**Hand-over note: solar Mars rover, after the visit to the institute's test field**

The institute trains operators and tries out instruments on a sand field. It wants a six-wheeled, solar-powered Mars rover that really works, under Earth's gravity. They will take two a year, at a price near €900,000 each.

**Ground.** Dry sand with rocks, dusty, -10 to 30 °C. It must:
- pass over a 250 mm rock between its wheels
- keep all six wheels down with any one of them on a 200 mm rock
- climb 20°
- cover 100 m in an hour
- turn about its own middle.

**Room.** The test lane is 3 m wide. The store's door is 1.6 m wide and 1.8 m high. Operators rehearse deployment, so whatever is stowed must open on command.

**Lifting.** One hook, with an M12 eye bolt to DIN 580. The hoist allows 220 kg.

**Power.** The instruments run on 29 V. It should work four hours without sun, and refill its batteries in six hours of full overhead sun while working.

**Instruments.**
- Cameras at least 1.3 m up, able to look all round.
- A contact instrument set square on the ground 0.5 m ahead of the front wheels, with 0.3 kg to spare for a sample or probe.
- A steerable X-band antenna, aperture at least 0.5 m.

**Safety.** Trainees stand close by. One emergency stop on the rover and one in the operator's hand must each cut drive power, and the rover must then hold on the slope.

**Service.** Their workshop has hand tools and the hoist, little else. A wheel with its drive must come off there.

**Our side.** We are a prototype shop for machined and sheet aluminium. There is no money for moulds or casting patterns at this volume, and two fitters build the whole rover.

# The design

**What the field asks**

I size the running gear at the hoist's limit: 220 kg, or 2,158 N. With the centre of mass 28 mm ahead of the rocker axis, each front and middle wheel carries about 370 N and each rear wheel 340 N. Bumps count as 2 g, side slip as 0.6 of the wheel load.

- Slope: 2,158 × sin 20° = 738 N, plus 406 N rolling drag (0.2 of the normal load), makes 1,144 N. At 150 mm radius that is 28.6 N m a wheel.
- Power: units 158 W, heater 120 W, cameras and fan 24 W, and 100 W allowed for driving make about 400 W.

**Main choices**

| Question | Chosen | Loses, and why |
|---|---|---|
| Uneven ground | rockers with leading bogies | rigid axles lift wheels off a 200 mm rock |
| Linking the rockers | mitre gears inside the body | a bar swinging across the deck shades cells and blocks the mast |
| Turning | four steered corners | skidding takes 636 N m of the 680 that grip can give |
| Array | deck and two folding wings | the deck's 0.98 m² gives 295 W, below the load |
| Cells | gallium arsenide, 30% | silicon at 22% refills in 8.5 hours |
| Wing panel | 12 mm honeycomb sandwich | 3 mm sheet asks 44 N m of a 40 N m drive |
| Motors | one set for all 22 axes | a motor for each duty multiplies housings, boards and spares |

The last row follows from the price. Gearing, current limit and housing differ, but motor, brake and driver board stay the same, so the fitters learn one actuator.

**Keeping six wheels down**

The bogies swing 16° front wheel up and 28° down; the rockers swing ±12°. A 200 mm rock is hardest under a middle wheel: the bogie tips 14.9° and the rocker 5.2° the other way, about 20° of the 28° available. The belly is 325 mm up, 321 under its screw heads.

The differential case and both flanged axle tubes bolt into one beam, so the gears carry no bending. Side slip loads the rocker shaft harder than a 2 g bump does: 0.6 × 1,079 N × 590 mm plus 1,079 N × 68 mm is 455 N m at its inner hub pin. With the pin hole taken out the section modulus is about 1,970 mm³, giving 231 MPa before the notch. Quenched and tempered 42CrMo4 yields at about 750 MPa at this size, so a single slip is covered; fatigue at the notched pin hole must be worked out before release.

**Wheel, bracket and kingpin**

Each wheel hangs in a solid C bracket that clears the grousers by 12 mm. Outside its bolted joint, the weakest section is the 32 × 14 tongue where it leaves the kingpin. Side slip and wheel load together give 89 N m there, over 1,036 mm³: 86 MPa. 7075 yields at about 460 MPa in this thickness, which leaves margin for a wheel wedged between rocks.

The same slip tilts the steering column with about 84 N m. Two taper roller bearings take it, and the strain wave set only turns the kingpin.

**What each axis needs and gets**

| Axis | Needs, N m | Rated, N m |
|---|---|---|
| Wheel, 300:1 | 28.6 | 36 |
| Steering, 100:1 | 0.6 × 370 N × 47 mm = 10.4 | 14 |
| Wing, 343:1 and 18:26 | 6.6 kg × 9.81 × 0.36 m = 23 | 40 |
| Shoulder pitch, 343:1 | 29.8, estimated | 30 |
| Shoulder yaw, 100:1, on 20° | 30 × sin 20° = 10.3 | 14 |
| Mast, head, dish, other arm joints | up to 81% of rating, estimated | 5.4 to 30 |

The wheel's rating is 0.9 A × 0.22 N m/A × 300 × 0.6 = 36 N m. At 14°/s the wheel covers 37 mm/s, or 132 m/h.

**Folding through the door**

The wings fold to 95°, where a horn on the deck's hinge ear stops them. Open, they rest on a heel, so their weight stays off the gears. A 6 mm pin drives the middle hinge: the drive's 59 N m peak at 12.5 mm radius is 4.7 kN, or 167 MPa in shear, so the pin is hardened.

Folded, the widest points are the wheel brackets at 1,380 mm. The dish must be raised before the right wing folds, because its rim lies in the wing's path. I accept that sequence to keep a 610 mm dish.

**Arm and mast**

The shoulder pitch axis is 376 mm up. The tool's pitch axis must stand 146 mm above the ground with the microscope square on it. With the shoulder yawed 70° and pitched 12.8° down, the elbow at 90°, the wrist turned 31.6° and the tool pitched 74.4°, links of 455, 484 and 58 mm bring the microscope to 3 mm above the ground, about 640 mm ahead of the front wheels. The mast has its own raise drive, then pan and tilt.

**Pieces and processes for two rovers a year**

| Family | Material | Process, and what it asks |
|---|---|---|
| Tub, end walls | 5052 | laser and brake, then welded; bends of one radius |
| Wheel rims, spokes, grousers | 5052 | laser-cut and rolled, welded in a jig |
| Spoke rings | 6061 | turned with stock; fits cut after welding |
| Wheel brackets | 7075 | milled from plate; cable groove open to one face |
| Housings, hubs, yokes, rails | 6061 | turned or milled; motor seats bored in one set-up |
| Suspension tubes | 6061 | sawn or bent, bonded and pinned |
| Rocker shafts, bogie pins, kingpins | 42CrMo4 | turned |
| Hinge gears, wing pinions | 42CrMo4 | hobbed, teeth hardened |
| Reflector, dish hub | 5052 | spun |
| Radome, tool body, sensor housings | PA12 | sintered from powder, painted; no mould |
| Deck and wing skins | 5052 | laser-cut, bonded to bought honeycomb |

Motors, reducers, bearings, mitre gears, cells, batteries, cameras and the electronics boxes are bought; the driver and distribution boards are our own.

**Cables, heat and stopping**

Drive power and CAN run in 2.8 mm bundles through hollow shafts and guard tubes, from driver board to driver board. At pan and dish azimuth they pass unplugged, so a long free length takes the twist.

In each wheel's axle flange the bundle lies in one spare turn; laid straight, it would hold the drive back by its plug. From the flange's hole to the plug there are 104 mm of cable for 28 mm of depth, so the drive comes about 70 mm off, and the plug lies only about 50 mm inside the rim's edge. The hollow is 32 mm deep, which lets the turn keep to bends of three diameters.

Foam 20 mm thick lines the body for the cold. In the heat a fan moves an estimated 70 m³/h, which carries about 23 W/K, so 190 W warms the air by 8 K.

The stop button, the radio button or a lost signal opens two contactors in series, and every power-off brake closes. A wheel brake holds 0.3 × 300 = 90 N m, above the reducer's 82 N m peak; the slope asks 18.

**Building and servicing it**

1. Build the actuators on the bench.
2. Weld and fit out the body.
3. Slide the half axles outward, lower the differential between them, slide them back and bolt up.
4. Hang the suspension and wheel brackets and draw the cables through, then hang the wheels: plug in each drive and lay its spare turn of cable before its eight screws go in.
5. Close the body with the deck, then hang the wings.

Eight screws and five wall plugs free the deck. A wheel and its drive come off after eight M4 screws and one plug. Drives with a lug housing are bonded to their tubes or sockets, so those are repaired in place.

**Check against the brief**

| Target | Verdict |
|---|---|
| 3 m lane | met driving straight, 2,636 mm; turning about its middle sweeps 3.41 m at the wings' rear corners, or 2.99 m at the whips with the wings folded. The institute must say whether it turns in the lane; if so, the wings must be folded and the whips shortened |
| Door 1.6 × 1.8 m | met, 1,380 × 1,571 mm, dish raised |
| 220 kg | to be weighed; the pieces add up to about 194 kg, over my 174 kg budget, which must be raised or 20 kg saved |
| M12 eye bolt, one hook | met, 340 kg rating upright, thread 24 mm deep; the eye bolt's 30 mm collar must bear all round, so the post is 32 mm across and keeps a 30 mm flat inside its chamfer, where a 30 mm post would keep 28; the centre of mass is an estimate, so whether it hangs level is to be tested |
| 250 mm rock between wheels | met, 321 mm, but only with the arm raised; at rest its tool hangs about 205 mm above the ground |
| 200 mm rock under one wheel | met by geometry; climbing it to be tested |
| 20° slope | torque met; grip in sand to be tested |
| 100 m in an hour | met up to 24% slip, 132 m without any; slip in sand to be tested |
| Turn about its middle | met, 55° of 90° steering |
| Opens on command | met, wings and mast driven |
| 29 V | met, regulated by the power unit, which gives 50 A; all loads together take 48 A at most |
| 4 hours without sun | 2 × 25.9 V × 40 Ah = 2,070 Wh, 5.2 hours; to be tested |
| Refill in 6 hours | 2.93 m² × 300 W/m² = 880 W, leaving 480 W: 4.3 hours without shade, before losses in hot cells and regulators, still to be worked out; the lowered dish shades part of the deck's cells, and losing that whole field, 147 W, makes it 6.2 hours, so the dish must be raised to charge; the camera head, facing ahead, also shades some cells of both deck fields; to be tested |
| Cameras 1.3 m up, all round | met, 1.51 m, 360° pan |
| Instrument 0.5 m ahead | met, about 640 mm |
| 0.3 kg at the tool | not shown; shoulder pitch has almost no margin at full stretch, so the arm must be weighed, and a stronger reducer fitted if it asks over 30 N m; then to be tested |
| X-band aperture 0.5 m | met, 610 mm; gain to be tested |
| -10 to 30 °C, dust | to be tested |
| Two stops, holds on the slope | met by layout and brake torque, to be tested; a receiver alone would leave the operator without a stop, so each rover's is bought as a set with its paired hand transmitter |
| Wheel off with hand tools | screws met; the spare turn in the axle flange lets the drive come about 70 mm off, with its plug about 50 mm inside the rim's edge; whether a hand reaches the plug well there is to be tested |
| €900,000 | not costed; parts and the two fitters' hours must be added up before we quote; served by one motor set, bought reducers and no moulds or patterns |

design.py (build123d, millimetres) builds the pieces and their assembly, and ends with product, the parts list, where each made piece names the folder of its shop programs. Part 1 of 5:

FILE: design.py
"""Six-wheeled solar Mars rover: rocker-bogie chassis, two wings, camera mast, dish on a boom, instrument arm."""

import contextlib
import functools
import math
from collections import defaultdict

from build123d import *


# Body and deck. x is forward, y left.
DECK_L, DECK_W, DECK_TOP, DECK_SKIN, DECK_CORE = 1400, 1200, 720, 1, 16
DECK_UNDER = DECK_TOP - DECK_CORE - 2 * DECK_SKIN
BODY_L = 1050
BELLY_Z, BELLY_W, SHOULDER_W, WALL, LIP = 325, 600, 790, 3, 28
LID_SCREW_X, LID_SCREW_Y = 541, (-330, -130, 150, 330)
FOAM, TRAY_L, TRAY_W, TRAY_T, TRAY_LIFT = 20, 990, 490, 5, 25
FLOOR_Z = BELLY_Z + WALL
TRAY_Z = FLOOR_Z + TRAY_LIFT + TRAY_T
TRAY_POSTS = [(x, y) for x in (-480, -150, 150, 480) for y in (-232, 232)]
SOCKET_Z, SIDE_SOCKET_X, GLAND_X, FRONT_SOCKET_Y, REAR_SOCKET_Y = 655, -150, -80, 230, (-250, 250)
SOCKET_IN, SOCKET_OUT, PLUG_OUT = 12, 17, 36
HOIST_X, HOIST_D, HOIST_HOLE, HOIST_FOOT, HOIST_FOOT_T, HOIST_PCD, HOIST_PROUD = 28, 32, 38, 62, 8, 48, 1
FAN, FAN_T, FAN_Z, VENT, VENT_T, VENT_FLANGE, VENT_HOLE, OUTLET_X = 120, 25, 422, 124, 10, 3, 116, 280
VENT_SCREWS = [(u, v) for u in (-52.5, 52.5) for v in (-52.5, 52.5)]  # those of a 120 mm fan
GLAND_HOLE, GLAND_CABLE, GROMMET_HOLE, PORT_D, BUSH_D, SEAL_T = 16.3, 4, 20, 10, 8, 2
DOUBLER_W, DOUBLER_Z, DOUBLER_T = 120, (345, 670), 6  # behind the shoulder
PANEL_Z, PANEL_HOLE = 520, 22.3
PANEL_Y = {"stop": -180, "aerial": -60, "array": 60, "battery": 180}  # on the rear wall

# What stands on the tray: centre, size and mass in grams.
BATTERY, BATTERY_AT = (200, 170, 150), ((-345, -118), (-345, 118))
UNITS = {
    "Power unit": ((330, -118), (260, 200, 150), 7000, "power conditioning unit: sequential switching regulator, which leaves surplus power in the array, charge and discharge regulators, fused outputs, 29 V 50 A"),
    "Computer": ((385, 118), (150, 190, 160), 4500, "rover computer 29 V 25 W with twelve terminated CAN ports, Ethernet with switched power, and camera links"),
    "Spectrometer": ((215, 118), (110, 190, 150), 5000, "spectrometer electronics 29 V 20 W"),
    "Radio": ((-145, 125), (110, 170, 110), 3200, "UHF transceiver 29 V 40 W"),
    "Transponder": ((103, 135), (50, 170, 140), 2400, "X-band transponder with power amplifier, 29 V 45 W"),
    "Stop receiver": ((-145, 0), (100, 70, 50), 400, "radio emergency stop set: paired hand transmitter, and receiver with two-channel safety relay, feedback loop and precharge timer, latched until reset, 29 V 3 W"),
    "Radar": ((-145, -125), (110, 170, 110), 3400, "ground radar electronics 29 V 15 W"),
    "Inertial unit": ((0, 165), (90, 100, 80), 1100, "inertial measurement unit 29 V 10 W"),
    "Heater": ((0, -165), (90, 100, 50), 900, "heater 29 V 120 W with thermostat and thermal fuse"),
}
UNIT_FOOT, CONTACTOR_AT, CONTACTOR_PITCH = 14, ((135, -165), (135, -70)), 62
RELAY_AT, RELAY_SCREWS, RELAY_H, RELAY_TABS = (135, -2), ((0, -20), (0, 20)), 30, 7
RESISTOR_AT, RESISTOR_SCREWS, RESISTOR_L, RESISTOR_H = (92, -118), ((-10, -9), (10, 9)), 50, 14
POWER_BOARD, POWER_BOARD_LIFT, POWER_BOARD_HOLES = (120, 210), 12, [(x, y) for x in (-54, 54) for y in (-99, 0, 99)]
BRANCH_PLUGS, SENSOR_PLUGS = [(x, y) for y in (-60, -36, -12, 12, 36, 60) for x in (-46, 46)], [(0, y) for y in (-30, -14, 14, 30)]
BRANCHES = {  # in the order of the plugs: amperes with every drive of the branch at its limit, and the fuse
    "right front": (4.3, 5), "right middle": (2.2, 3), "right rear": (4.3, 5), "right wing": (1.1, 2), "dish azimuth": (1, 2), "arm": (6.1, 7.5),
    "dish elevation": (1.6, 2), "mast": (3, 4), "left wing": (1.1, 2), "left front": (4.3, 5), "left middle": (2.2, 3), "left rear": (4.3, 5),
}
POWER_INLET, BUS_PLUG, PLUG_H, BUS_SOCKET_H = (0, -92), (0, 92), 9, 7.5

# Solar cells: pitch along and across, counts, and the first cell's corner.
CELL_GAP, CELL_T, CELL_TAB = 4, 0.6, 2
WING_CELL, WING_CELLS, DECK_CELL, DECK_CELLS, DECK_FIELD = (44.5, 41.5), (40, 16), (42, 36), (29, 14), (-526, 88)

# Wings and rails.
WING_L, WING_W, WING_SKIN, WING_CORE, WING_GAP, WING_DROOP = 1800, 673, 0.5, 11, 23, 1
HINGE_Y, HINGE_Z = 622, 698
RAIL, RAIL_X, RAIL_ROOT, DECK_RAIL_END, WING_RAIL_END = 25, (672, 41, -672), 16, 222, 673
RAIL_TOP = DECK_UNDER - HINGE_Z
DECK_RAIL_SCREWS, WING_RAIL_SCREWS = (430, 574), (90, 629)
EAR_R, EAR_T, HINGE_PIN, HINGE_SEAT = 12, 12, 10, 12
WING_FOLD, HORN_H, DRIVE_PIN, GEAR_HUB = 95, 21, (8.5, -9.2), 34
GEAR_M, GEAR_TEETH, PINION_TEETH, GEAR_W, GEAR_X, PINION_DROP = 1.5, 26, 18, 16, -35.5, 24
BACKLASH, PINION_BORE, KEYWAY = 0.1, 12, (4, 7.8)  # DIN 6885
PINION_IN = math.sqrt((GEAR_M * (GEAR_TEETH + PINION_TEETH) / 2) ** 2 - PINION_DROP ** 2)
CHEEK_X, CHEEK_T, DRIVE_SCREWS, GEARHEAD_PCD = -48.5, 12, (-78, -118), 44
WHIP_D, WHIP_L, WHIP_Y, WHIP_RISE = 10, 730, 586, {-1: 7, 1: 0}

WHEEL_D, WHEEL_W, WHEEL_Y, WHEEL_X = 300, 180, 525, (765, -15, -725)
AXLE_Z = WHEEL_D / 2
RIM_T, GROUSERS, GROUSER_H, GROUSER_T, HOOP_D = 2.5, 24, 6, 5, 5
RIM_R = WHEEL_D / 2 - GROUSER_H
RIM_RING_H, RIM_RING_T = 12, 6  # inside both edges of the rim
SPOKES, SPOKE_T, HUB_D = 6, 8, 100
HUB_PCD, HUB_MOUTH, SPOKE_RING_T, WHEEL_FACE = 92.5, 26, 12, 47
RING_PILOT_D, RING_PILOT_L, LIP_SEAL_D, LIP_SEAL_Z, LABYRINTH_D = 84.9, 6, 78, 1, 71
STEER_Y, STEER_UP, BRACKET, BRACKET_OUT, COVER_T = 545, 176, 32, 145, 1
AXLE_SCREWS, TONGUE_SCREWS = [(u, v) for u in (-8.5, 8.5) for v in (-8.5, 8.5)], [(u, v) for u in (-16, 16) for v in (-10, 10)]
KINGPIN_D, KINGPIN_DISC, KINGPIN_FLANGE, KINGPIN_H, KINGPIN_PCD, KINGPIN_BORE, CHEEK_H = 25, 60, 6, 36, 17, 7.5, 8
TAPER_D, TAPER_W, TAPER_Z, SEAL_D, SEAL_W, REGISTER_D = 42, 12, (10, 24), 32, 3, 48  # bearings 32905
BEAM_D, BEAM_WALL = 38, 3
ROCKER_Y, ROCKER_Z, REAR_SPLAY, BEAM_BEND_R, ROCKER_SWING, BOGIE_RISE, BOGIE_DIP = 472, 590, 25, 160, 12, 16, 28
BOND_GAP = 0.4  # across a bonded tube joint: it takes the drawn tube's tolerance and the epoxy
BOGIE_X = (WHEEL_X[0] + WHEEL_X[1]) / 2
KNUCKLE_W, SOCKET_MOUTH, SOCKET_FLOOR, SOCKET_PIN, BOGIE_STOP_R, BLOCK_FACE, BLOCK_PIN = 50, 110, 60, 85, 60, 35, 32
BLOCK, BLOCK_SCREWS = (84, 48, 66), [(x, z) for x in (-18, 18) for z in (-24, 24)]
PIVOT_D, PIVOT_SEAT, PIVOT_RACE, PIVOT_FLANGE, PIVOT_FLANGE_T, PIVOT_SPIGOT, PIVOT_BORE, PIVOT_THREAD = 25, 52, 15, 72, 6, 20, 12, 12  # bearings 6205
AXLE_D, AXLE_IN, AXLE_OUT, SHAFT_D, SHAFT_IN, STAND_Y, STAND_T, STOP_PIN_Y = 62, 71, 436, 35, 36, 262, 16, 400
COLLAR_T, COLLAR_PCD, COLLAR_SCREWS, COLLAR_PIN_ANGLE = 10, 80, 6, 30  # the axle tube's flange
CLAMP_W, CLAMP_EAR, CLAMP_CROWN, CLAMP_GAP, CLAMP_SCREW_X = 108, 24, 45, 1, 43  # the stand's cap
BOGIE_STOP_D, OVERSIZE = 12, 0.03
MITRE_M, MITRE_TEETH, MITRE_FACE, MITRE_BACK, MITRE_PIN, MITRE_BACKLASH, END_FLOAT = 3, 28, 16, 70, 59, 0.1, 0.03
CASE_IN, CASE_X, CASE_Y, CASE_H, STUB_D, STUB_PCD, HUB_PINS, STAND_SCREWS = 71.5, 87, 97, 96, 25, 40, (-15, 15), (-115, -40, 40, 115)
CASE_LID_Y, CASE_LID_T, CASE_FLOOR_T, CASE_SCREWS = 80, 12, 2, [(x, y) for x in (-79, 79) for y in (-50, 50)]
SHAFT_BORE, CABLE_SEAL_D, CABLE_SEAL_L, CABLE_SEAL_Y, CABLE_LANE = 26, 28.4, 8, 16, 6.5

# Cables. The bus is eight loose thin-wall cores, good for 200 C: three of AWG 24 (0.9 across) for each pole, 0.72 mm2, and
# a CAN pair of AWG 28 (0.6).
BUS_WIRE, WIRE, LINK_WIRE, ARRAY_WIRE, POWER_WIRE = 2.8, 2.5, 2.2, 4, 6

# The actuator that all driven axes share. Its output face is z = 0
BARREL_D, PILOT_D, PILOT_H, OUTPUT_PCD, CASE_PCD, HUB_T = 54, 36, 1.5, 26, 46, 14
LARGE_D, LARGE_PCD, SHIELD_T, SHIELD_PILOT = 62, 54, 2, 35.4
CLOCK_PIN, CLOCK_PIN_OUT = (0, OUTPUT_PCD / 2), 3.5
SEAT_FIT, SHAFT_FIT = 0.02, 0.01  # interference of bearing rings in housings and on shafts; the small rotor bearings have half
REDUCER_L = {"Strain wave": 23, "Large strain wave": 26.5, "Steering": 16, "Planetary": 62, "Wing planetary": 62, "Wheel": 45}
HOUSING_L, STATOR_D, STATOR_END, BULKHEAD, BAY_D, CAP_H, CAP_T = 39, 38, 19.5, 25.5, 40, 16, 1.5
ROTOR_D, ROTOR_BORE, ROTOR_SEAT, ROTOR_RACE, ROTOR_Z, ROTOR_L = 10, 7.8, 19, 5, 5.5, 12  # bearings 6800
WAVE_ROOM, WAVE_T, WAVE_PRESS = 1, 0.2, 0.2  # the wave washer behind the rear bearing
REAR_RACE_Z = STATOR_END - WAVE_ROOM
BOARD_D, BOARD_Z, BOARD_T, BOARD_BORE, BOARD_SCREW_Y, BOARD_NOTCH = 39, 34.4, 1.6, 8, 16, (13.5, 6)
BOARD_TOP = BOARD_Z + BOARD_T
PLUG_R, BUS_ANGLE, LOOP_Z = 15.2, 130, 52
MOTOR_PLUG, BRAKE_PLUG, LEAD_SOCKET_H, HALL_PLUG, HALL_SOCKET_H = (7.4, 12.1), (10, -10), 1.6, (2.8, -9.8), 6.3
BRAKE_D, BRAKE_L, AIR_GAP, DISC_T = 25, 5, 0.2, 1.3
DISC_Z = BULKHEAD + BRAKE_L + AIR_GAP
LEAD_Y = 4.3
MOTOR_LEAD, BRAKE_LEAD, HALL_LEAD = (PLUG_R, LEAD_Y), (PLUG_R - 0.9, -LEAD_Y), (PLUG_R + 1.1, -LEAD_Y)
GUARD_D, GUARD_WALL, GUARD_BUSH_D, GUARD_BUSH_GRIP, GUARD_FLARE = 7, 0.35, 13, 4, 3
JOINT_RING_D, JOINT_RING_H, JOINT_RING_Z, JOINT_SENSOR_R = 12, 4, BOARD_TOP + 0.5, 8.9  # the sensor gets 96 mT radial, 46 tangential
GUARD_END = JOINT_RING_Z + JOINT_RING_H + GUARD_BUSH_GRIP
LUG_Z, LUG_ROOT, LUG_END, LUG_PIN, LUG_W, SPIGOT_D, LUG_CABLE_Z = 19.5, 32, 57, 45, 38, 32, 27.9
WHEEL_PCD, WHEEL_SEAT, WHEEL_NECK, WHEEL_OUTPUT_PCD, WHEEL_SCREW_Z, AXLE_FLANGE_H, AXLE_FLANGE_IN = 55, 65, 70, 36, 22, 38, 32
SOCKET_D = SPIGOT_D - BOND_GAP + 0.1
LUG_UP, LARGE_LUG_UP, POST_UP = REDUCER_L["Strain wave"] + LUG_Z, REDUCER_L["Large strain wave"] + LUG_Z, KINGPIN_H + REDUCER_L["Steering"] + LUG_Z
BEAM_Z = AXLE_Z + STEER_UP + POST_UP
FRONT_DROP = math.degrees(math.atan2(ROCKER_Z - BEAM_Z, BOGIE_X))
REAR_RUN = (STEER_Y - ROCKER_Y) / math.sin(math.radians(REAR_SPLAY))
REAR_KNEE_X = WHEEL_X[2] + REAR_RUN * math.cos(math.radians(REAR_SPLAY))
REAR_DROP = math.degrees(math.atan2(ROCKER_Z - BEAM_Z, -REAR_KNEE_X))

# Mast and head.
MAST_X, MAST_Y, MAST_Z, MAST_FACE_Y, MAST_SETBACK, KNUCKLE_TOP, PAN_Z, TILT_Z = 571, 20, 858, -46, 92, 38, 985, 1422
MAST_LEAN = 3.5  # how far the raise joint stands short of upright
MAST_TUBE, MAST_TUBE_X, MAST_FOOT_H, MAST_TOP_H, PLUG_L = (20, 40, 2), -10, 18, 38, 25
PEDESTAL, PEDESTAL_SCREWS = (50, 76), [(x, y) for x in (-12, 12) for y in (-29, 29)]
HEAD_W, HEAD_H, HEAD_BACK, HEAD_FRONT, HEAD_UP, HEAD_WALL = 432, 87, -33, 24, 50, 2.5
LENS_Y, LENS_Z, HEAD_TOWERS, TOWER_H, BEZEL = (-164, -80, 0, 72, 166), 44, ((-216, -116), (32, 112)), 99, 68
HEAD_SCREWS, HEAD_CABLE_Y = [(x, y) for x in (-14, 14) for y in (-8, 22)], 60
HEAD_COVER_SCREWS = [(y, z) for y in (-211, 211) for z in (5, 82)] + [(-40, 5), (-40, 82), (120, 5), (120, 82)]
BEZEL_T, BEZEL_SCREW, HEAD_SEAMS, SEAM_DEPTH, CAMERA_SCREW = 5, 29.5, (-116, -40, 32, 116), 0.8, 17
SPARE_X, SPARE_Y = 664, (10, 62)  # two screws in the deck, ahead of the mast

# Dish.
GIMBAL_AT, DISH_AT, DISH_D, DISH_DEPTH, DISH_Z, DISH_T, DISH_FLAT = (-655, -290), (-212, -292), 610, 100, 900, 1.2, 25
GIMBAL_BASE_D, GIMBAL_BASE_T, GIMBAL_WELL, GIMBAL_CUP_D, GIMBAL_PCD, YOKE_DROP, YOKE_FACE = 90, 6, 14, 60, 78, 36, 28
DISH_HUB_D, DISH_HUB_T, DISH_RING_D, DISH_RING_H, RIBS, RIB_T, RIB_PHASE = 160, 2.5, 530, 26, 6, 3, 40
FEED_D, FEED_HEAD_Z = 30, 205
DISH_HOLE, DISH_HUB_R, DISH_RING_T, FEED_WALL, FEED_SOCKET = FEED_D + 0.2, 8, 1.5, 1.5, 12
DISH_FOCUS = ((DISH_D / 2) ** 2 - DISH_FLAT ** 2) / (4 * DISH_DEPTH)  # 231: between the stalk's mouth and the splash plate
SPLASH_D, SPLASH_Z, LAUNCHER_L = 72, 41.5, 40
SADDLE, SADDLE_SCREWS = (70, 60, 38), [(x, y) for x in (-24, 24) for y in (-24, 24)]
AZIMUTH_Z = DECK_TOP + GIMBAL_BASE_T - GIMBAL_WELL + HOUSING_L + REDUCER_L["Strain wave"]
BOOM_Z = AZIMUTH_Z + YOKE_DROP
BOOM_REACH = math.sqrt(math.dist(GIMBAL_AT, DISH_AT) ** 2 - (YOKE_FACE + LARGE_LUG_UP) ** 2)
DISH_HUB_Z = BOOM_Z + SADDLE[2] / 2
REST_AT = (-211, -286)

# Arm.
ARM_X, ARM_Y, ARM_Z, UPPER_ARM, FOREARM, ARM_ROLL, ELBOW_SET, ARM_D, ARM_WALL = 582, -222, 412, 455, 484, 9, -3, 35, 1.5
SHOULDER_Z = ARM_Z + LARGE_LUG_UP
SHOULDER_PLATE, SHOULDER_SCREWS = (100, 54, 8), [(y, z) for y in (-41, 41) for z in (-14, 14)]
ELBOW_ROOT, TOOL_OFFSET, TOOL_D, TOOL_X = 50, 70, 84, 22
PITCH_X, PITCH_Y, STEM_X, TOOL_CABLE = 58, 33, (22, 40), (33.5, 10)  # the tool's pitch axis, in the wrist's frame
CAN_END, SPECTROMETER_L, NOSE_END, STUB_L, PROUD = -126, 70, 180, 50, 2
STUBS = ((90, 70, 90), (90, 70, -90), (90, 70, 180))  # along the tool, angle from its axis, angle round it from the top

# Small units on the deck and the walls.
SUN_AT, SUN_FACING, SUN_STAND, SUN_HIGH, SUN_SLOPE, SUN_SCREWS = ((-617, -520), (-612, 390)), (225, 135), 74, 150, 33, ((-44, 0), (44, 0))
BOTTLE_AT, BOTTLE_SCREWS = (-560, 182), ((0, -24), (0, 24))
DUST_AT, DUST_SCREWS = (668, -78), ((-16, -68), (-16, 68))
HAZARD_Y, HAZARD_Z, HAZARD_PITCH, HAZARD_TILT, HAZARD_DEPTH = 20, 645, 90, 15, 110
HAZARD_SCREWS = [(y, z) for y in (-86, 86) for z in (-36, 36)]

PITCH = {2: 0.4, 2.5: 0.45, 3: 0.5, 4: 0.7, 5: 0.8, 6: 1, 8: 1.25, 12: 1.75}
CLEAR = {2.5: 2.9, 3: 3.4, 4: 4.5, 5: 5.5, 6: 6.6, 8: 9}
X, Y, Z = Vector(1, 0, 0), Vector(0, 1, 0), Vector(0, 0, 1)
CUT, FOOT = Mode.SUBTRACT, (Align.CENTER, Align.CENTER, Align.MIN)
HOLES, _making = {}, []


# Features


def piece(make):
    """Builds a piece once, and keeps its hole table in HOLES."""
    @functools.cache
    @functools.wraps(make)
    def built(*sizes):
        _making.append([])
        part = make(*sizes)
        HOLES[id(part)] = _making.pop()
        return part
    return built


def sin(degrees):
    return math.sin(math.radians(degrees))


def cos(degrees):
    return math.cos(math.radians(degrees))


def tan(degrees):
    return math.tan(math.radians(degrees))


def frame(at, z=Z, x=None):
    return Location(Plane(origin=Vector(at), z_dir=Vector(z), x_dir=None if x is None else Vector(x)))


def spot(place, *at):
    return (place * Pos(Vector(*at))).position


def way(place, direction):
    return spot(place, direction) - place.position


def ring_of(pcd, count, z=0, start=45):
    return [Vector(pcd / 2 * cos(a), pcd / 2 * sin(a), z) for a in (start + 360 * k / count for k in range(count))]


def outline(corners, plane=Plane.XY):
    """A face through corners (u, v). A third number rounds that corner, or chamfers it if negative."""
    edges, ends = [], []
    for k, corner in enumerate(corners):
        a, p, b = (plane.from_local_coords(tuple(c[:2])) for c in (corners[k - 1], corner, corners[(k + 1) % len(corners)]))
        size, u, v = corner[2] if len(corner) > 2 else 0, (a - p).normalized(), (b - p).normalized()
        half = u.get_angle(v) / 2
        back = size / tan(half) if size > 0 else -size
        ends.append((p + u * back, p + v * back))
        if size > 0:
            edges.append(Edge.make_three_point_arc(ends[-1][0], p + (u + v).normalized() * (size / sin(half) - size), ends[-1][1]))
        elif size < 0:
            edges.append(Edge.make_line(*ends[-1]))
    edges += [Edge.make_line(a[1], b[0]) for a, b in zip(ends, ends[1:] + ends[:1]) if (a[1] - b[0]).length > 1e-6]
    return Face(Wire.combine(edges, 1e-5)[0])


def oblong(u0, u1, v0, v1, radius=0):
    return [(u0, v0, radius), (u1, v0, radius), (u1, v1, radius), (u0, v1, radius)]


def prism(corners, start, end, plane=Plane.XY, mode=Mode.ADD):
    extrude(outline(corners, plane.offset(start)), end - start, dir=plane.z_dir, mode=mode)


def turned(corners, place=Location(), mode=Mode.ADD):
    """Revolves a half section (radius, z) about the z axis of place."""
    revolve(place * outline(corners, Plane.XZ), Axis(place.position, way(place, Z)), mode=mode)


def rod(d, at, along, length, mode=Mode.ADD):
    with Locations(frame(at, along)):
        Cylinder(d / 2, length, align=FOOT, mode=mode)


def sleeve(outer, inner, z0, z1):
    turned(oblong(inner / 2, outer / 2, z0, z1))


def strip(path, thickness, radius):
    """The section of a bent sheet that lies to the left of path."""
    points = [Vector(*p) for p in path]
    ways = [(b - a).normalized() for a, b in zip(points, points[1:])]
    near, far = [], []
    for p, u, v in zip(points, ways[:1] + ways, ways + ways[-1:]):
        turn = u.cross(v).Z
        q = p + Z.cross(u + v) * (thickness / (1 + u.dot(v)))
        near.append((p.X, p.Y, 0 if abs(turn) < 1e-9 else radius + thickness * (turn > 0)))
        far.append((q.X, q.Y, 0 if abs(turn) < 1e-9 else radius + thickness * (turn < 0)))
    return near + far[::-1]


def holes(kind, spots, along, d, depth, through, section, **more):
    along = Vector(along).normalized()
    tool = Solid.revolve(outline(section, Plane.XZ), 360, Axis.Z)
    for at in spots:
        _making[-1].append(dict(kind=kind, at=Vector(at), along=along, d=d, depth=depth, through=through, **more))
    add([frame(at, along) * tool for at in spots], mode=CUT)


def shank(d, depth, through):
    """A drilled hole's wall and floor: through, or ending in a 140 degree point."""
    return [(d / 2, depth + 0.01), (0, depth + 0.01)] if through else [(d / 2, depth), (0, depth + d / 2 * tan(20))]


def drill(spots, along, d, depth, through=True, head=None, kind="drill"):
    """head: diameter and depth of a counterbore."""
    mouth = [(head[0] / 2, 0), (head[0] / 2, head[1]), (d / 2, head[1])] if head else [(d / 2, 0)]
    holes(kind, spots, along, d, depth, through, [(0, 0), *mouth, *shank(d, depth, through)], head=head)


def sink(spots, along, screw, depth):
    """A clearance hole, countersunk at 90 degrees for a screw ISO 10642."""
    d, mouth = CLEAR[screw], 2.24 * screw
    holes("drill", spots, along, d, depth, True, [(0, 0), (mouth / 2, 0), (d / 2, (mouth - d) / 2), *shank(d, depth, True)], sink=mouth)


def ream(spots, along, d, depth, through=True):
    drill(spots, along, d, depth, through, kind="ream")


def tap(spots, along, d, depth, through=False):
    """Metric coarse thread; a blind one is drilled three pitches deeper."""
    core = d - PITCH[d]
    rest = shank(d, depth, True) if through else [(d / 2, depth), (core / 2, depth), *shank(core, depth + 3 * PITCH[d], False)]
    holes("tap", spots, along, d, depth, through, [(0, 0), (d / 2, 0), *rest])


def bore(at, along, d, depth, lead=0.5, fit=False, through=False):
    """A flat-bottomed seat with a lead-in chamfer; fit: H7."""
    mouth = [(d / 2 + lead, 0), (d / 2, lead)] if lead else [(d / 2, 0)]
    holes("bore", [at], along, d, depth, through, [(0, 0), *mouth, (d / 2, depth), (0, depth)], lead=lead, fit=fit)


def spigot(at, along, d, length, lead=0.5):
    """A round plug with a lead-in chamfer."""
    _making[-1].append(dict(kind="spigot", at=Vector(at) + Vector(along) * length, along=-Vector(along), d=d, depth=length, through=False, lead=lead))
    turned([(0, 0), (d / 2, 0), (d / 2, length, -lead), (0, length)], frame(at, along))


def involute(module, teeth, backlash):
    """A 20 degree spur gear's face, with a tooth on +x."""
    pitch = module * teeth / 2
    base, root, tip = pitch * cos(20), pitch - 1.25 * module, pitch + module
    roll = lambda r: math.tan(math.acos(base / r)) - math.acos(base / r)
    half = lambda r: (math.pi * module / 2 - backlash) / (2 * pitch) + roll(pitch) - roll(max(r, base))
    radii = [max(root, base) + (tip - max(root, base)) * k / 4 for k in range(5)]
    at = lambda r, a: Vector(r * math.cos(a), r * math.sin(a))
    edges = []
    for k in range(teeth):
        a, step = 2 * math.pi * k / teeth, 2 * math.pi / teeth
        for s in (-1, 1):
            edges.append(Edge.make_spline([at(r, a + s * half(r)) for r in radii]))
            if root < base:
                edges.append(Edge.make_line(at(root, a + s * half(base)), at(base, a + s * half(base))))
        edges.append(Edge.make_three_point_arc(at(tip, a - half(tip)), at(tip, a), at(tip, a + half(tip))))
        edges.append(Edge.make_three_point_arc(at(root, a + half(root)), at(root, a + step / 2), at(root, a + step - half(root))))
    return Face(Wire.combine(edges, 1e-5)[0])


# Standard parts


@piece
def make_screw(standard, d, length):
    with BuildPart() as p:
        tip = [(0, -length), (d / 2, -length, -0.12 * d), (d / 2, 0)]
        if standard == "ISO4762":
            head, high = {2.5: 4.5, 3: 5.5, 4: 7, 5: 8.5, 6: 10, 8: 13}[d], d
            turned([*tip, (head / 2, 0), (head / 2, high, -0.1 * d), (0, high)])
        elif standard == "ISO10642":
            high = 0
            turned([*tip[:2], (d / 2, -0.62 * d), (1.12 * d, 0), (0, 0)])
        else:
            head, high = 1.9 * d, 0.55 * d
            turned([*tip, (head / 2, 0), (head / 2, 0.08 * d), (0.42 * head, 0.42 * high + 0.06 * d), (0.22 * head, high), (0, high)])
        with BuildSketch(Plane.XY.offset(high)):
            RegularPolygon((0.4 if standard == "ISO4762" else 0.3) * d, 6, major_radius=False)
        extrude(amount=-0.55 * high or -0.4 * d, mode=CUT)
    return p.part


@piece
def make_dowel(d, length):
    with BuildPart() as p:
        turned([(0, 0), (d / 2, 0, -0.1 * d), (d / 2, length, -0.1 * d), (0, length)])
    return p.part


@piece
def make_ring(outer, inner, length):
    with BuildPart() as p:
        sleeve(outer, inner, 0, length)
    return p.part


@piece
def make_race(inner, outer, width, which):
    """One ring of a ball bearing; the balls count with the outer one."""
    part = inner + 0.32 * (outer - inner)
    with BuildPart() as p:
        if which == "inner":
            sleeve(part, inner, 0, width)
        else:
            land = outer / 2 - 0.16 * (outer - inner)
            turned([(part / 2 + 0.1, 0.3), (land, 0.3), (land, 0), (outer / 2, 0), (outer / 2, width), (land, width), (land, width - 0.3), (part / 2 + 0.1, width - 0.3)])
    return p.part


@piece
def make_nut(d, flats, high):
    with BuildPart() as p:
        with BuildSketch():
            RegularPolygon(flats / 2, 6, major_radius=False)
            Circle(d / 2, mode=CUT)
        extrude(amount=high)
    return p.part


@piece
def make_wave_washer():
    """Three waves, as fitted; free, it is 2.2 high."""
    rise = WAVE_ROOM + WAVE_PRESS - WAVE_T
    wave = lambda r: Edge.make_spline([Vector(r * cos(a), r * sin(a), rise * (1 + cos(3 * a)) / 2) for a in range(0, 360, 15)], periodic=True)
    with BuildPart() as p:
        extrude(Face.make_surface_from_curves(wave(7.5), wave(ROTOR_SEAT / 2 - 0.15)), WAVE_T, dir=Z)
    return p.part


@piece
def make_locknut():
    with BuildPart() as p:
        turned([(PIVOT_D / 2, 0), (16, 0), (19, 1.5), (19, 7), (16, 7), (16, 10, 1), (PIVOT_D / 2, 10)])
        with PolarLocations(19, 4):
            Box(4, 5, 16, mode=CUT)
    return p.part


@piece
def make_e_clip():
    with BuildPart() as p:
        sleeve(16, 8, 0, 1)
        prism([(0, -3.3), (9, -4), (9, 4), (0, 3.3)], 0, 1, mode=CUT)
    return p.part


@piece
def make_heat_insert(d, length):
    with BuildPart() as p:
        sleeve(d + 1, d, -length, 0)
    return p.part


@piece
def make_gland():
    with BuildPart() as p:
        turned([(5, -8), (8, -8), (8, 7), (10, 7), (10, 20), (7.5, 26), (GLAND_CABLE / 2 + 0.1, 26), (GLAND_CABLE / 2 + 0.1, 18), (5, 18)])
        with BuildSketch():
            RegularPolygon(10, 6, major_radius=False)
            Circle(5, mode=CUT)
        extrude(amount=4.5)
    return p.part


@piece
def make_wall_socket():
    """z = 0 is the outside of the wall."""
    with BuildPart() as p:
        turned([(0, -SOCKET_IN), (11, -SOCKET_IN, -0.5), (11, 0), (15, 0), (15, 3, -0.5), (10, 3), (10, SOCKET_OUT, -0.5), (0, SOCKET_OUT)])
    return p.part


@piece
def make_wall_plug():
    with BuildPart() as p:
        turned([(10, 5), (14, 5, -0.5), (14, 21, -0.5), (11, 21), (11, PLUG_OUT, 1), (0, PLUG_OUT), (0, SOCKET_OUT), (10, SOCKET_OUT)])
    return p.part


@piece
def make_aerial():
    with BuildPart() as p:
        turned([(0, -SOCKET_IN), (11, -SOCKET_IN, -0.5), (11, 0), (15, 0), (15, 6, 2), (6, 10), (5, 70, 3), (0, 70)])
    return p.part


@piece
def make_cable_seal():
    """A silicone plug, squeezed into its bore, that grips four cables."""
    with BuildPart() as p:
        turned([(0, 0), (CABLE_SEAL_D / 2, 0, -1.5), (CABLE_SEAL_D / 2, CABLE_SEAL_L, -1.5), (0, CABLE_SEAL_L)])
        drill([(u * CABLE_LANE, v * CABLE_LANE, 0) for u in (-1, 1) for v in (-1, 1)], Z, BUS_WIRE + 0.1, CABLE_SEAL_L)
    return p.part


@piece
def make_tray_post():
    """Glass-filled polyester, with a threaded insert at each end and none through it."""
    with BuildPart() as p:
        turned([(0, 10), (2.5, 10), (2.5, 0), (10, 0, -1), (10, TRAY_LIFT, -1), (2.5, TRAY_LIFT), (2.5, TRAY_LIFT - 10), (0, TRAY_LIFT - 10)])
    return p.part


@piece
def make_wall_grommet():
    with BuildPart() as p:
        turned([(8, -6, 0.5), (GROMMET_HOLE / 2 - 0.05, -6, -0.5), (GROMMET_HOLE / 2 - 0.05, 0), (12, 0), (12, 1.5), (8, 1.5, 1)])
    return p.part


@piece
def make_standoff():
    with BuildPart() as p:
        with BuildSketch():
            RegularPolygon(2.75, 6, major_radius=False)
        extrude(amount=POWER_BOARD_LIFT)
        rod(3, (0, 0, 0), -Z, 5)
        rod(3, (0, 0, POWER_BOARD_LIFT), -Z, 7, CUT)
    return p.part


# The actuator.

FLANGED = ("Strain wave", "Large strain wave", "Planetary")


def case_screws(large, z=0):
    return ring_of(LARGE_PCD, 8, z, 22.5) if large else ring_of(CASE_PCD, 4, z)


@piece
def make_reducer_case(kind):
    length, large, r = REDUCER_L[kind], kind in ("Large strain wave", "Steering"), BARREL_D / 2
    rear = [(SHIELD_PILOT / 2, length), (SHIELD_PILOT / 2, length - 1.1)]
    with BuildPart() as p:
        if kind == "Strain wave":
            turned([(18.1, 2), (r, 2, -0.5), (r, length), rear[0], (17.7, 15), (18.5, 15), (18.5, 9), (19.1, 9), (19.1, 3), (18.1, 3)])
        elif kind == "Large strain wave":
            turned([(18.1, 2), (LARGE_D / 2, 2, -0.5), (LARGE_D / 2, length), *rear, (22, length - 1.1), (22, 3), (18.1, 3)])
        elif kind == "Steering":  # a circular spline with no bearing of its own
            turned([(22, -1), (REGISTER_D / 2 - 0.02, -1, -0.3), (REGISTER_D / 2 - 0.02, 0), (LARGE_D / 2, 0), (LARGE_D / 2, length), *rear, (22, length - 1.1)])
        elif kind == "Wheel":
            turned([(22.1, 2), (35, 2, -0.5), (35, length), *rear, (9, length - 1.1), (9, 41), (20.1, 41), (20.1, 30), (22.1, 30)])
        else:
            nose = [(6.1, -1), (16, -1), (16, 2)] if kind == "Wing planetary" else [(18.1, 2)]
            turned([*nose, (r, 2, -0.5), (r, length), *rear, (9, length - 1.1), (9, length - 2.5), (19.6, length - 2.5), (19.6, 12), (nose[0][0], 12)])
        if kind == "Wheel":
            tap(ring_of(WHEEL_PCD, 6, length, 0), -Z, 4, 10)
        elif kind == "Steering":
            drill(case_screws(True), Z, CLEAR[3], length)
        else:
            drill(case_screws(large, 2), Z, CLEAR[3], length - 2, head=(5.8, length - 15))
        if kind == "Wing planetary":
            tap(ring_of(GEARHEAD_PCD, 4, 2, 0), Z, 4, 10)
    return p.part


@piece
def make_reducer_output(kind):
    length, hollow = REDUCER_L[kind], GUARD_D / 2 + 0.03
    with BuildPart() as p:
        if kind == "Strain wave":  # flange, cross-roller inner ring and flexspline cup
            turned([(hollow, 0), (17.99, 0, -0.3), (17.99, 3.1), (19, 3.1), (19, 8.9), (17.6, 8.9), (17.6, length - 1.5), (17.2, length - 1.5), (17.2, 11.5), (hollow, 11.5)])
        elif kind == "Large strain wave":
            turned([(hollow, 0), (17.99, 0, -0.3), (17.99, 3.1), (21.9, 3.1), (21.9, length - 1.5), (21.5, length - 1.5), (21.5, 13), (hollow, 13)])
        elif kind == "Steering":  # the flexspline; its boss clamps the kingpin's bearings
            turned([(hollow, 0), (15, 0), (15, 1), (21.9, 1), (21.9, length - 1.5), (21.5, length - 1.5), (21.5, 1.4), (15, 1.4), (15, 7), (hollow, 7)])
            tap(ring_of(KINGPIN_PCD, 4), Z, 4, 7, through=True)
            ream([(0, KINGPIN_PCD / 2, 0)], Z, 4, 7)
        elif kind == "Wheel":
            turned([(0, 0), (21.99, 0, -0.3), (21.99, 29), (21.4, 29), (21.4, 14), (0, 14)])
            tap(ring_of(WHEEL_OUTPUT_PCD, 6, 0, 0), Z, 5, 9)
        else:  # the last planet carrier, with the stages before it
            nose = [(hollow, -27), (5.99, -27, -0.5), (5.99, -11), (7.5, -11), (7.5, -1.5), (5.99, -1.5), (5.99, 12.1)] if kind == "Wing planetary" else [(hollow, 0), (17.99, 0, -0.3), (17.99, 12.1)]
            turned([*nose, (19.5, 12.1), (19.5, 20), (hollow, 20)])
            for z in (20, 34):
                turned([(hollow, z), (6, z), (6, z + 10), (18, z + 10), (18, z + 14), (hollow, z + 14)])
            for at in ring_of(27.2, 3, 20):
                rod(11.8, at, Z, length - 23)
            if kind == "Wing planetary":  # key DIN 6885 4 x 4, and an end thread
                prism(oblong(4, 7.5, -1.99, 1.99), -25, -12)
                rod(GUARD_D + 1, (0, 0, -27), Z, 20)
                tap([(0, 0, -27)], Z, 4, 10)
        if kind in FLANGED:
            tap(ring_of(OUTPUT_PCD, 4), Z, 4, 8)
            ream([CLOCK_PIN], Z, 4, 7, through=False)
    return p.part


@piece
def make_reducer_input(kind):
    """Wave generator, or first sun gear; z = 0 is the reducer's rear face, where its hub lies on the rotor's front bearing."""
    hub = [(6.4, -1.5), (6.4, 0), (ROTOR_D / 2, 0)]
    with BuildPart() as p:
        if kind == "Wheel":
            turned([(0, -24), (21.3, -24), (21.3, -16), (20, -16), (20, -5), (6.4, -5), *hub[1:], (ROTOR_D / 2, -8.5), (0, -8.5)])
        else:
            r, length = {"Strain wave": (17.1, 8), "Large strain wave": (21.4, 8), "Steering": (21.4, 8)}.get(kind, (7.6, 11))
            turned([(ROTOR_D / 2, -length), (r, -length), (r, -1.5), *hub])
    return p.part


@piece
def make_brake():
    with BuildPart() as p:
        sleeve(BRAKE_D, 13, 0, BRAKE_L)
        for s in (-1, 1):
            prism(oblong(-2.5, 2.5, *sorted((s * 11, s * BOARD_SCREW_Y))), 0, 2)
            rod(5, (0, s * BOARD_SCREW_Y, 0), Z, BOARD_Z - BULKHEAD)
        drill([(0, s * BOARD_SCREW_Y, 0) for s in (-1, 1)], Z, 2.9, BOARD_Z - BULKHEAD)
    return p.part


@piece
def make_driver_board():
    with BuildPart() as p:
        sleeve(BOARD_D, BOARD_BORE, 0, BOARD_T)
        prism(oblong(BOARD_NOTCH[0], BOARD_D, -BOARD_NOTCH[1], BOARD_NOTCH[1], 1), 0, BOARD_T, mode=CUT)
        drill([(0, s * BOARD_SCREW_Y, 0) for s in (-1, 1)], Z, 2.7, BOARD_T)
    return p.part


@piece
def make_rotor_shaft():
    """Both bearings and the magnets each stop on a shoulder; the brake disc is set on the plain end by its air gap."""
    seat, slip, hollow, collar, end = (ROTOR_D + SHAFT_FIT / 2) / 2, ROTOR_D / 2 - 0.01, ROTOR_BORE / 2, ROTOR_Z + ROTOR_L, DISC_Z + DISC_T
    with BuildPart() as p:
        turned([(hollow, -8), (slip, -8, -0.4), (slip, -0.5), (seat, 0), (seat, ROTOR_RACE), (5.99, ROTOR_RACE), (5.99, collar), (7, collar), (7, REAR_RACE_Z - 0.5), (5.99, REAR_RACE_Z),
                (seat, REAR_RACE_Z), (seat, BULKHEAD - 1), (slip, BULKHEAD - 0.5), (slip, end, -0.2), (hollow, end)])
    return p.part


@piece
def make_bearing_shield():
    """Holds the rotor's front bearing and centres the reducer, which clamps it in the housing's mouth."""
    pilot, rim = SHIELD_PILOT / 2 - 0.02, BAY_D / 2 - 0.02
    with BuildPart() as p:
        turned([(8.25, -1), (pilot, -1, -0.3), (pilot, 0), (rim, 0), (rim, SHIELD_T, -0.3), (11.5, SHIELD_T), (11.5, ROTOR_RACE), (ROTOR_SEAT / 2, ROTOR_RACE, -0.3), (ROTOR_SEAT / 2, 0), (8.25, 0)])
    return p.part


@piece
def make_guard_tube(kind):
    """Keeps cables off the rotor shaft, and brings the output's angle back to the board; z = 0 is the reducer's rear face."""
    r, hollow, start = GUARD_D / 2, GUARD_D / 2 - GUARD_WALL, -REDUCER_L[kind]
    with BuildPart() as p:
        turned([(hollow, start, -GUARD_WALL / 2), (r, start), (r, GUARD_END), (hollow, GUARD_END, -GUARD_WALL / 2)])
    return p.part


@piece
def make_guard_bush():
    """Covers the guard tube's edge, and leads the cables out over a radius; z = 0 is the tube's end."""
    grip, throat, r, top = GUARD_D / 2 - 0.04, GUARD_D / 2 - GUARD_WALL - 0.02, GUARD_BUSH_D / 2, GUARD_FLARE + 0.5
    with BuildPart() as p:
        turned([(grip, -GUARD_BUSH_GRIP, -0.3), (r, -GUARD_BUSH_GRIP), (r, top), (throat, top, GUARD_FLARE), (throat, 0), (grip, 0)])
    return p.part


def motor_room():
    """Seats of the shield, the stator and the rear bearing with its wave washer, the electronics bay, and holes for the stator's two leads."""
    bore((0, 0, 0), Z, BAY_D, SHIELD_T, lead=0.3, fit=True)
    bore((0, 0, SHIELD_T), Z, STATOR_D, STATOR_END - SHIELD_T, lead=0.3, fit=True)
    bore((0, 0, STATOR_END), Z, ROTOR_SEAT, ROTOR_RACE, lead=0.3, fit=True)
    bore((0, 0, STATOR_END + ROTOR_RACE), Z, 16.5, BULKHEAD - STATOR_END - ROTOR_RACE, lead=0, through=True)
    bore((0, 0, HOUSING_L), -Z, BAY_D, HOUSING_L - BULKHEAD)
    tap([(0, s * BOARD_SCREW_Y, BULKHEAD) for s in (-1, 1)], -Z, 2.5, BULKHEAD - STATOR_END, through=True)
    drill([(PLUG_R, s * LEAD_Y, BULKHEAD) for s in (-1, 1)], -Z, 4, BULKHEAD - STATOR_END)


def case_threads(large):
    """For the reducer in front, and for the cap behind."""
    tap(case_screws(large), Z, 3, 8.5)
    tap(case_screws(False, HOUSING_L), -Z, 3, 8.5)


@piece
def make_lug_housing(large):
    with BuildPart() as p:
        with BuildSketch() as plan:
            Circle((LARGE_D if large else BARREL_D) / 2)
            with Locations((LUG_ROOT / 2, 0)):
                Rectangle(LUG_ROOT, LUG_W)
            fillet(plan.vertices().filter_by(lambda v: 0 < v.X < LUG_ROOT - 1), 9)
        extrude(amount=HOUSING_L)
        side_spigot(LUG_Z, LUG_ROOT, 23)
        motor_room()
        case_threads(large)
        drill([(23, 0, LUG_CABLE_Z)], -X, BUSH_D, 4, through=False)
    return p.part


@piece
def make_plain_housing():
    with BuildPart() as p:
        turned([(0, 0), (BARREL_D / 2, 0, -0.3), (BARREL_D / 2, HOUSING_L, -0.3), (0, HOUSING_L)])
        motor_room()
        case_threads(False)
    return p.part


def flange_screws(z):
    """Eight screws hold a wheel's drive; a straight driver reaches them to either side of the bracket."""
    return [Vector(s * WHEEL_PCD / 2 * cos(a), t * WHEEL_PCD / 2 * sin(a), z) for a in (20, 40) for s in (-1, 1) for t in (-1, 1)]


@piece
def make_wheel_housing():
    """The reducer clamps the inner rings of the hub's bearing pair; the seat is faced to suit the pair"""
    seat = (WHEEL_SEAT + SHAFT_FIT) / 2
    with BuildPart() as p:
        turned([(0, 0), (seat, 0, -0.5), (seat, 20), (WHEEL_NECK / 2, 20, -0.5), (WHEEL_NECK / 2, HOUSING_L, -0.5), (0, HOUSING_L)])
        motor_room()
        drill(ring_of(WHEEL_PCD, 6, HOUSING_L, 0), -Z, CLEAR[4], HOUSING_L, head=(7.5, HOUSING_L - WHEEL_SCREW_Z))
        tap(flange_screws(HOUSING_L), -Z, 4, 10.5)
    return p.part


CAP_PILOT = [(18.5, -1.5), (BAY_D / 2 - 0.05, -1.5, -0.3), (BAY_D / 2 - 0.05, 0)]


def bus_plug(side):
    """Where a cable leaves one of the board's two bus sockets."""
    return PLUG_R * cos(BUS_ANGLE), side * PLUG_R * sin(BUS_ANGLE)


@piece
def make_flat_cap(port):
    with BuildPart() as p:
        turned([*CAP_PILOT, (BARREL_D / 2, 0), (BARREL_D / 2, CAP_H, -0.8), (0, CAP_H), (0, CAP_H - CAP_T), (18.5, CAP_H - CAP_T)])
        drill(ring_of(CASE_PCD, 4, CAP_H), -Z, CLEAR[3], CAP_H, head=(6, 3.2))
        if port:
            drill([(*bus_plug(1), CAP_H)], -Z, 5, CAP_T)
    return p.part


@piece
def make_steering_cap():
    with BuildPart() as p:
        turned([*CAP_PILOT, (BARREL_D / 2, 0), (BARREL_D / 2, 4, -0.5), (20, 4), (20, CAP_H, 2), (12, CAP_H), (12, 22, 2), (0, 22), (0, CAP_H - CAP_T), (18.5, CAP_H - CAP_T, -0.5)])
        drill(ring_of(CASE_PCD, 4, 4), -Z, CLEAR[3], 4)
    return p.part


def output_seat(place=Location(), cable=8):
    """Pilot, dowel hole, screw holes and cable hole for a reducer's output flange, which lies on z = 0 of place."""
    bore(spot(place, 0, 0, PILOT_H), way(place, -Z), PILOT_D + 0.05, PILOT_H, lead=0.3)
    drill([spot(place, at) for at in ring_of(OUTPUT_PCD, 4, -HUB_T)], way(place, Z), CLEAR[4], HUB_T, head=(8, 4.5))
    drill([spot(place, 0, 0, -HUB_T)], way(place, Z), cable, HUB_T)
    clock_hole(place)


def clock_hole(place=Location()):
    ream([spot(place, *CLOCK_PIN)], way(place, -Z), 4, CLOCK_PIN_OUT + 1.5, through=False)


def side_spigot(z, root, floor):
    """A hollow spigot toward +x, over which a tube is bonded and pinned."""
    end = root + LUG_END - LUG_ROOT
    spigot((root, 0, z), X, SPIGOT_D - BOND_GAP, end - root)
    bore((end, 0, z), -X, 25, end - floor, lead=0)
    ream([(root + LUG_PIN - LUG_ROOT, 0, z + SPIGOT_D / 2)], -Z, 4, SPIGOT_D)


def tube(d, wall, length, pins):
    """A tube along z, cross-reamed at pins: (z, angle, diameter)."""
    sleeve(d, d - 2 * wall, 0, length)
    for z, angle, size in pins:
        out = Vector(cos(angle), sin(angle))
        ream([out * (d / 2) + Z * z], -out, size, d)


# Wheels


@piece
def make_rim():
    """Rolled and butt-welded."""
    with BuildPart() as p:
        sleeve(2 * RIM_R, 2 * (RIM_R - RIM_T), -WHEEL_W / 2, WHEEL_W / 2)
    return p.part


@piece
def make_rim_hoop():
    with BuildPart() as p:
        Torus(RIM_R + HOOP_D / 2, HOOP_D / 2)
    return p.part


@piece
def make_rim_ring():
    """Keeps the rim's edge round on a stone."""
    with BuildPart() as p:
        sleeve(2 * (RIM_R - RIM_T), 2 * (RIM_R - RIM_T - RIM_RING_H), 0, RIM_RING_T)
    return p.part


@piece
def make_grouser():
    half = WHEEL_W / 2 - HOOP_D - 1
    with BuildPart() as p:
        prism([(-half, 0), (half, 0), (half, GROUSER_H, 4), (-half, GROUSER_H, 4)], 0, GROUSER_T)
    return p.part


@piece
def make_spoke():
    """x is the radius, y runs outboard from the wheel's middle."""
    root, tip, z = HUB_D / 2, math.sqrt((RIM_R - RIM_T) ** 2 - (SPOKE_T / 2) ** 2), HUB_MOUTH - 2
    with BuildPart() as p:
        with BuildSketch():
            with BuildLine():
                Line((root, z), (root, z + SPOKE_RING_T))
                ThreePointArc((root, z + SPOKE_RING_T), (95, 66), (tip, 70))
                Line((tip, 70), (tip, 54))
                ThreePointArc((tip, 54), (97, 51), (root + 6, z))
                Line((root + 6, z), (root, z))
            make_face()
        extrude(amount=SPOKE_T)
    return p.part


@piece
def make_wheel_hub():
    """z = 0 is the reducer's rear face; the bore takes two bearings 71813."""
    face, out, seat = -REDUCER_L["Wheel"], HUB_D / 2, (85 - SEAT_FIT) / 2
    with BuildPart() as p:
        turned([(0, face - 6), (40, face - 6, -2), (40, -10), (out, -4), (out, HUB_MOUTH, -0.3), (seat, HUB_MOUTH, -0.5), (seat, 0), (37, 0), (37, face + PILOT_H), (22.02, face + PILOT_H, -0.3), (22.02, face), (0, face)])
        drill(ring_of(WHEEL_OUTPUT_PCD, 6, face - 6, 0), Z, CLEAR[5], 6)
        tap(ring_of(HUB_PCD, SPOKES, HUB_MOUTH, 30), -Z, 4, 9)
    return p.part


@piece
def make_spoke_ring():
    """Carries the spokes, retains the bearings' outer rings, holds the lip seal and forms the labyrinth. Its fits are cut in the welded wheel."""
    with BuildPart() as p:
        rod(HUB_D, (0, 0, 0), Z, SPOKE_RING_T)
        spigot((0, 0, 0), -Z, RING_PILOT_D, RING_PILOT_L, 0.4)
        bore((0, 0, -RING_PILOT_L), Z, LIP_SEAL_D, RING_PILOT_L + LIP_SEAL_Z, lead=0.3, fit=True)
        bore((0, 0, LIP_SEAL_Z), Z, LABYRINTH_D, SPOKE_RING_T - LIP_SEAL_Z, lead=0, through=True)
        drill(ring_of(HUB_PCD, SPOKES, SPOKE_RING_T, 30), -Z, CLEAR[4], SPOKE_RING_T)
    return p.part

AXLE_FLANGE_SECTION = [*CAP_PILOT, (WHEEL_NECK / 2, 0), (WHEEL_NECK / 2, 10, -1), (23.5, 10), (23.5, AXLE_FLANGE_H + 4, -0.5), (4, AXLE_FLANGE_H + 4), (4, AXLE_FLANGE_IN), (18.5, AXLE_FLANGE_IN)]


@piece
def make_axle_flange():
    """Its slot keys it to the bracket's end."""
    with BuildPart() as p:
        turned(AXLE_FLANGE_SECTION)
        prism(oblong(-30, 30, -BRACKET / 2 - 0.05, BRACKET / 2 + 0.05), AXLE_FLANGE_H, AXLE_FLANGE_H + 4, mode=CUT)
        drill(flange_screws(10), -Z, CLEAR[4], 10)
        drill([(u, v, AXLE_FLANGE_H) for u, v in AXLE_SCREWS], -Z, CLEAR[5], AXLE_FLANGE_H - AXLE_FLANGE_IN)
    return p.part


CABLE_WAY_Z, TONGUE_END, TONGUE_ROOT, GROOVE_WALL = -HUB_T / 2, -23, 39, 11
BRACKET_END = WHEEL_Y - WHEEL_FACE + REDUCER_L["Wheel"] + HOUSING_L + AXLE_FLANGE_H - STEER_Y


def bracket_corners(inset, top_end, low_end, end_radius):
    """The C of a wheel bracket: x outboard from the steering axis, z from the top of its tongue."""
    top, low, out = BRACKET - HUB_T, -STEER_UP - BRACKET / 2, BRACKET_OUT
    return [(top_end, top - inset, end_radius), (out - inset, top - inset, 40 - inset), (out - inset, low + inset, 25 - inset), (low_end, low + inset, end_radius),
            (low_end, low + BRACKET - inset, end_radius), (out - BRACKET + inset, low + BRACKET - inset, 8.5 + inset), (out - BRACKET + inset, -HUB_T + inset, 8.5 + inset), (top_end, -HUB_T + inset, end_radius)]


@piece
def make_wheel_bracket():
    """A solid C, with a groove in its -y face in which the wheel's cable lies."""
    half = BRACKET / 2
    with BuildPart() as p:
        prism(bracket_corners(0, TONGUE_ROOT, BRACKET_END, 0)[:-1] + [(TONGUE_END, -HUB_T), (TONGUE_END, 0), (TONGUE_ROOT, 0, 8.5)], -half, half, Plane.XZ)
        prism(bracket_corners(GROOVE_WALL, 60, BRACKET_END + 14, 4.5), -4, half, Plane.XZ, CUT)
        prism(oblong(44, 74, 3 - HUB_T, BRACKET - HUB_T - GROOVE_WALL, 4.5), -4, half, Plane.XZ, CUT)
        sink([(u, v, -HUB_T) for u, v in TONGUE_SCREWS], Z, 5, HUB_T)
        drill([(0, 0, 0)], -Z, 10, 8.5, through=False)
        drill([(TONGUE_END, 0, CABLE_WAY_Z)], X, 6, 72, through=False)
        tap([(BRACKET_END, u, v - STEER_UP) for u, v in AXLE_SCREWS], X, 5, 12)
        drill([(BRACKET_END, 0, -STEER_UP)], X, BUSH_D, 17, through=False)
    return p.part


@piece
def make_bracket_cover():
    """Keeps dust out of the groove, and carries no load."""
    with BuildPart() as p:
        prism(bracket_corners(0, TONGUE_ROOT, BRACKET_END, 0), 0, COVER_T)
    return p.part


KINGPIN_SECTION = [(KINGPIN_BORE / 2, -CHEEK_H), (KINGPIN_DISC / 2, -CHEEK_H, -1), (KINGPIN_DISC / 2, KINGPIN_FLANGE, -0.5), (SEAL_D / 2, KINGPIN_FLANGE), (SEAL_D / 2, TAPER_Z[0], -0.4),
                   (KINGPIN_D / 2 - 0.005, TAPER_Z[0]), (KINGPIN_D / 2 - 0.005, KINGPIN_H, -0.5), (KINGPIN_BORE / 2, KINGPIN_H)]


@piece
def make_kingpin():
    """Its slot takes the bracket's tongue. The top is faced to suit the pair of bearings"""
    with BuildPart() as p:
        turned(KINGPIN_SECTION)
        prism(oblong(-KINGPIN_DISC, KINGPIN_DISC, -BRACKET / 2 - 0.05, BRACKET / 2 + 0.05), -CHEEK_H, 0, mode=CUT)
        tap([(u, v, 0) for u, v in TONGUE_SCREWS], Z, 5, KINGPIN_FLANGE, through=True)
        drill(ring_of(KINGPIN_PCD, 4), Z, CLEAR[4], KINGPIN_H, head=(7.5, 7))
        ream([(0, KINGPIN_PCD / 2, KINGPIN_H)], -Z, 4, 6, through=False)
    return p.part


@piece
def make_kingpin_housing():
    """Takes two taper roller bearings back to back, and the lip seal under them."""
    r, seat, foot, low, high = LARGE_D / 2, (TAPER_D - SEAT_FIT) / 2, KINGPIN_FLANGE + 0.5, TAPER_Z[0] + TAPER_W, TAPER_Z[1]
    with BuildPart() as p:
        turned([(seat, foot, -0.4), (r, foot, -0.5), (r, KINGPIN_H), (REGISTER_D / 2, KINGPIN_H, -0.3), (REGISTER_D / 2, KINGPIN_H - 1.2), (seat, KINGPIN_H - 1.2, -0.4), (seat, high), (19, high), (19, low), (seat, low)])
        drill(case_screws(True, foot), Z, CLEAR[3], KINGPIN_H - foot, head=(5.8, KINGPIN_H - 7 - foot))
    return p.part


# Suspension


@piece
def make_middle_post():
    """Carries a middle wheel's bracket, which is not steered, in a slot along y."""
    with BuildPart() as p:
        prism([(-25, -25, 24.9), (LUG_ROOT, -25, 4), (LUG_ROOT, 25, 4), (-25, 25, 24.9)], POST_UP - LUG_Z, POST_UP + LUG_Z)
        rod(48, (0, 0, -CHEEK_H), Z, CHEEK_H + POST_UP - LUG_Z)
        prism(oblong(-BRACKET / 2 - 0.05, BRACKET / 2 + 0.05, -30, 30), -CHEEK_H, 0, mode=CUT)
        side_spigot(POST_UP, LUG_ROOT, -8)
        tap([(v, u, 0) for u, v in TONGUE_SCREWS], Z, 5, 10)
        drill([(0, 0, 0)], Z, 10, POST_UP - 8)
    return p.part


BOGIE_TUBE_L = WHEEL_X[0] - WHEEL_X[1] - 2 * LUG_ROOT
FRONT_ARM_L = math.hypot(BOGIE_X, ROCKER_Z - BEAM_Z) - 2 * SOCKET_FLOOR
PIN_IN = LUG_PIN - LUG_ROOT


@piece
def make_bogie_tube():
    mid = BOGIE_TUBE_L / 2
    with BuildPart() as p:
        tube(BEAM_D, BEAM_WALL, BOGIE_TUBE_L, [(PIN_IN, 0, 4), (BOGIE_TUBE_L - PIN_IN, 0, 4), (mid - BLOCK_PIN, 0, 5), (mid + BLOCK_PIN, 0, 5)])
        drill([(0, BEAM_D / 2, mid)], -Y, 12, 6)
    return p.part


@piece
def make_front_arm():
    with BuildPart() as p:
        tube(BEAM_D, BEAM_WALL, FRONT_ARM_L, [(SOCKET_PIN - SOCKET_FLOOR, 0, 5), (FRONT_ARM_L - SOCKET_PIN + SOCKET_FLOOR, 0, 5)])
    return p.part


def rear_arm_line(side):
    """Start, knee and end of a rocker's rear arm, from the rocker's hub."""
    down, lug = Vector(-cos(REAR_DROP), 0, -sin(REAR_DROP)), Vector(cos(REAR_SPLAY), -side * sin(REAR_SPLAY), 0)
    knee = Vector(REAR_KNEE_X, 0, BEAM_Z - ROCKER_Z)
    return down * SOCKET_FLOOR, knee, knee - lug * (REAR_RUN - LUG_ROOT)


@piece
def make_rear_arm(side):
    start, knee, end = rear_arm_line(side)
    first, last = (knee - start).normalized(), (end - knee).normalized()
    with BuildPart() as p:
        with BuildLine():
            FilletPolyline(start, knee, end, radius=BEAM_BEND_R)
        with BuildSketch(Plane(start, z_dir=first)):
            Circle(BEAM_D / 2)
            Circle(BEAM_D / 2 - BEAM_WALL, mode=CUT)
        sweep()
        ream([start + first * (SOCKET_PIN - SOCKET_FLOOR) + Y * (BEAM_D / 2)], -Y, 5, BEAM_D)
        ream([end - last * PIN_IN + Z * (BEAM_D / 2)], -Z, 4, BEAM_D)
    return p.part


def beam_socket(angle):
    """Socket for a suspension tube, its pin, and a chamber with a cable port to each side."""
    out = Vector(cos(angle), sin(angle))
    bore(out * SOCKET_MOUTH, -out, BEAM_D + BOND_GAP, SOCKET_MOUTH - SOCKET_FLOOR)
    bore(out * SOCKET_FLOOR, -out, 30, 18, lead=0)
    ream([out * SOCKET_PIN + Z * (KNUCKLE_W / 2)], -Z, 5, KNUCKLE_W)
    drill([out * (SOCKET_FLOOR - 9) + Z * (KNUCKLE_W / 2)], -Z, 12, KNUCKLE_W)


HUB_FORK = 180 - FRONT_DROP - REAR_DROP
